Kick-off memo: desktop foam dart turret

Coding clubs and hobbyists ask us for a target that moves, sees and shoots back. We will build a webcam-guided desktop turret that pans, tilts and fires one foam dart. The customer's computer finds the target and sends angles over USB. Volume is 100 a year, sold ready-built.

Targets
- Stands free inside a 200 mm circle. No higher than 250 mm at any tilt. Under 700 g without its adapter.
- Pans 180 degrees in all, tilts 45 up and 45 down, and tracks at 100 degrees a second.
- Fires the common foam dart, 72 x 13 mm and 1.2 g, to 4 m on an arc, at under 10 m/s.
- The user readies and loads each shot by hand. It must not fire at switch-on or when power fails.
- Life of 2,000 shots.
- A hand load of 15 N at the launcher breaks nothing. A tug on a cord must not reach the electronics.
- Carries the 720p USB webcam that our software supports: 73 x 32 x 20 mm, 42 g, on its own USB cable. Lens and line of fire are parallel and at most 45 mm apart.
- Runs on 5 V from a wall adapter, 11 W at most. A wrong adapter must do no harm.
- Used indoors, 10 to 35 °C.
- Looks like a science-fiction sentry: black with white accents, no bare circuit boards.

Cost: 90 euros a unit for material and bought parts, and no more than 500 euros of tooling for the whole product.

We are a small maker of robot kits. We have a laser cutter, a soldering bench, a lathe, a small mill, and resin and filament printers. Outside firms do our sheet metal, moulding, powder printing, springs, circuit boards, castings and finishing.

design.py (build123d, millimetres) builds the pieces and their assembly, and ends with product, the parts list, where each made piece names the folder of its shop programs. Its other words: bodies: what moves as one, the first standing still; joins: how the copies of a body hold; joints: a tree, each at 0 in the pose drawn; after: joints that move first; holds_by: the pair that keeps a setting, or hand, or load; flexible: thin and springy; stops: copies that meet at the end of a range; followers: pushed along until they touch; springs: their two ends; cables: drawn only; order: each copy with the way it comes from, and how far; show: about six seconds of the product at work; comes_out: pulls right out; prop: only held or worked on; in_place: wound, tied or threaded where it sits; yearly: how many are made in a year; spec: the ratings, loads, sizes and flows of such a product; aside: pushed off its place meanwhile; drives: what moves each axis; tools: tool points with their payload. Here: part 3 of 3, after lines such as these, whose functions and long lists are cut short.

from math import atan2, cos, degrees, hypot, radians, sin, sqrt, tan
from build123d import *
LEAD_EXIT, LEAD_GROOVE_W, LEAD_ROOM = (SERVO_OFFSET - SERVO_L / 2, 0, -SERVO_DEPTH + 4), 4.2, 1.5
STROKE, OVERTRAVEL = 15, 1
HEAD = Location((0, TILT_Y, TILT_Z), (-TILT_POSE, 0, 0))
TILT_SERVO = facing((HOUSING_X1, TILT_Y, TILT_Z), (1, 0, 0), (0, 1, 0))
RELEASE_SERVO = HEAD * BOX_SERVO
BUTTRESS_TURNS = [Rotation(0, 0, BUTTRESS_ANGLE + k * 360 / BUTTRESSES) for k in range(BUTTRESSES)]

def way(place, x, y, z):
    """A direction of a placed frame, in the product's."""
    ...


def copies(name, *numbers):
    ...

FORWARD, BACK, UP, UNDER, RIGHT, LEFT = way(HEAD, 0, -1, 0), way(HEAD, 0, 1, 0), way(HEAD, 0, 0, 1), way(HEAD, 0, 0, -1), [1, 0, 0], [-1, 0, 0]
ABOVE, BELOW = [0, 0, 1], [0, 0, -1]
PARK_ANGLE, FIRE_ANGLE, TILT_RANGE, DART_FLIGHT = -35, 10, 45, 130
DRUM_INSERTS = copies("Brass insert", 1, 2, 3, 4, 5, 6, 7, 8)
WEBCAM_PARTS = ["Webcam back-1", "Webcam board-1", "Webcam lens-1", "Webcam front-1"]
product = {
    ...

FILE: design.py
    # Pan and tilt horns go on with their servos centred. The release lever goes on in its park position with its servo centred, so that
    # the centre pulse leaves it 30 degrees or more short of tripping; the fire pulse is then trimmed to the unit. Catch and slider go in with silicone grease;
    # M2 and M2.5 screws get thread locker.
    "order": [
        {"put": ["Drum-1"]},
        {"put": DRUM_INSERTS + copies("Rubber foot", 1, 2, 3, 4, 5), "from": BELOW, "travel": 15},
        *[{"put": [f"White insert-{k + 1}"], "from": way(turn, 1, 0, 0), "travel": 25} for k, turn in enumerate(BUTTRESS_TURNS)],
        {"group": "shaft", "steps": [
            {"put": ["Pan shaft-1"]},
            {"put": ["Stop dowel-1"], "from": ABOVE, "travel": 15},
            {"put": ["Pan horn-1"], "from": BELOW, "travel": 10},
            {"put": copies("Flange screw", 1, 2), "from": ABOVE, "travel": 60}]},
        {"group": "cradle", "steps": [
            {"put": ["Pan cradle-1"]},
            {"put": copies("Brass insert", 9, 10), "from": ABOVE, "travel": 10},
            {"put": ["Servo case-1", "Servo output-1"], "from": [0, 1, 0], "travel": 20},
            {"put": copies("Servo screw", 1, 2), "from": ABOVE, "travel": 30}]},
        # The cradle's screws are tightened last, when the spline has centred it under the shaft
        {"group": "pan drive", "steps": [
            {"put": ["Bearing bridge-1"]},
            {"put": ["Bearing outer ring-1", "Bearing inner ring-1"], "from": BELOW, "travel": 10},
            {"put": ["Bearing outer ring-2", "Bearing inner ring-2"], "from": ABOVE, "travel": 10},
            {"put": ["@shaft"], "from": BELOW, "travel": 55},
            {"put": ["Shaft clip-1"], "from": LEFT, "travel": 20},
            {"put": ["@cradle"], "from": BELOW, "travel": 20},
            {"put": copies("Bridge screw", 1, 2), "from": ABOVE, "travel": 20}]},
        {"put": ["@pan drive"], "from": BELOW, "travel": 100},
        {"put": copies("Bridge screw", 3, 4, 5), "from": BELOW, "travel": 55},
        {"put": ["Arm-1"], "from": ABOVE, "travel": 25},
        {"put": copies("Cross screw", 1, 2), "from": RIGHT, "travel": 20},
        {"put": ["Servo case-2", "Servo output-2"], "path": [way(TILT_SERVO, LEAD_ROOM / 2 - 0.05, 0, 0), way(TILT_SERVO, 0, 0, 30)]},
        {"put": copies("Servo screw", 3, 4), "from": RIGHT, "travel": 25},
        {"group": "plate", "steps": [
            {"put": ["Camera plate-1"]},
            {"put": ["Alloy horn-1"], "from": LEFT, "travel": 10},
            {"put": ["Horn arm screw-1"], "from": RIGHT, "travel": 25}]},
        {"put": ["@plate"], "from": RIGHT, "travel": 20},
        {"put": ["Horn screw-1"], "from": RIGHT, "travel": 25},
        {"put": ["Cross shaft-1"], "from": RIGHT, "travel": 20},
        {"put": ["Plate screw-1"], "from": FORWARD, "travel": 20},
        {"put": ["Stud-1"], "from": RIGHT, "travel": 20},
        {"put": WEBCAM_PARTS, "from": FORWARD, "travel": 25},
        {"group": "slider", "steps": [{"put": ["Slider-1"]}, {"put": ["Cocking handle-1"], "from": BACK, "travel": 55}]},
        {"group": "gate", "steps": [{"put": ["Muzzle gate-1"]}, {"put": copies("Buffer", 1, 2), "from": BACK, "travel": 10}]},
        # Seat, catch and cap go in with no load on them. The slider is then pushed in from the muzzle until the catch holds it, and the gate shuts it in.
        {"group": "launcher", "steps": [
            {"put": ["Launcher body-1"]},
            {"put": ["Spring seat-1"], "from": BACK, "travel": 30},
            {"put": ["Cap screw-3"], "from": UNDER, "travel": 25},
            {"put": ["Catch-1"], "from": BACK, "travel": 20},
            {"put": ["Catch spring-1"], "from": BACK, "travel": 20},
            {"put": ["Rear cap-1"], "from": BACK, "travel": 20},
            {"put": copies("Cap screw", 1, 2), "from": UNDER, "travel": 25},
            {"put": ["Main spring-1"], "from": FORWARD, "travel": 50},
            {"put": ["@slider"], "from": FORWARD, "travel": 65, "aside": {"Catch-1": way(HEAD, 0, 0, 1.8)}},
            {"put": ["@gate"], "from": UP, "travel": 35},
            {"put": ["Cap screw-4"], "from": UNDER, "travel": 25}]},
        {"group": "lever", "steps": [{"put": ["Release lever-1"]}, {"put": ["Alloy horn-2"], "from": FORWARD, "travel": 10}]},
        {"group": "release", "steps": [
            {"put": ["Servo box-1"]},
            {"put": ["Servo case-3", "Servo output-3"], "path": [way(RELEASE_SERVO, LEAD_ROOM / 2 - 0.05, 0, 0), way(RELEASE_SERVO, 0, 0, 30)]},
            {"put": copies("Servo screw", 5, 6), "from": BACK, "travel": 25},
            {"put": ["@lever"], "from": BACK, "travel": 15},
            {"put": ["Horn screw-2"], "from": BACK, "travel": 15},
            {"put": ["@launcher"], "from": UP, "travel": 15}]},
        {"put": ["@release"], "from": RIGHT, "travel": 65},
        {"group": "knob", "steps": [{"put": ["Knob-1"]}, {"put": ["Brass insert-11"], "from": LEFT, "travel": 10}]},
        {"put": ["@knob"], "from": RIGHT, "travel": 15},
        # Leads and cords are threaded through the drum, then plugged and tied with the floor lying open under it; their loops let it drop 80 mm
        {"group": "floor", "steps": [
            {"put": ["Servo board-1"]},
            {"put": ["Controller-1", "Supply terminal-1", *copies("Servo header", 1, 2, 3)], "from": ABOVE, "travel": 10},
            {"put": ["Floor plate-1"], "from": BELOW, "travel": 15},
            {"put": copies("Board screw", 1, 2, 3, 4), "from": ABOVE, "travel": 30},
            {"put": copies("Servo plug", 1, 2, 3), "from": ABOVE, "travel": 20},
            {"put": ["USB plug-1"], "from": RIGHT, "travel": 40},
            {"put": copies("Cable tie", 1, 2), "in_place": "tied"}]},
        {"put": ["@floor"], "from": BELOW, "travel": 40},
        {"put": copies("Floor screw", 1, 2, 3, 4, 5), "from": BELOW, "travel": 15},
        {"put": ["Host plug-1", "Host plug-2", "Cord switch-1"], "from": ABOVE, "travel": 20},
        {"put": ["Dart-1", "Dart tip-1"], "from": FORWARD, "travel": 70},
    ],
    "show": [
        {"move": {"pan": -60, "tilt": -15, "release": PARK_ANGLE}, "seconds": 1.3},
        {"move": {"pan": 65, "tilt": 32}, "seconds": 1.9},
        {"move": {"pan": 20, "tilt": 6, "release": 0}, "seconds": 1.2},
        {"move": {"release": FIRE_ANGLE}, "seconds": 0.4},
        {"move": {"slider": STROKE}, "seconds": 0.1, "steady": True},
        {"move": {"dart": DART_FLIGHT}, "seconds": 0.6, "steady": True},
        {"move": {"release": 0}, "seconds": 0.5},
    ],
    "spec": {"grams": 550, "volts": 5, "watts": 11,
             # The greased acetal catch takes 4.7 N, 0.08 N m, for a moment, and a dry one 0.12 N m; the servo stalls at 0.18.
             "work": [{"drive": "release", "by": "motor", "out": "catch", "travel": 2.5, "newtons": 4.7, "rated": 60}],
             # It is cocked by pinching, with the thumb on the rear cap; the load is what a finger alone puts on it.
             "loads": [{"on": "Cocking handle-1", "newtons": 15, "way": BACK}]},
}
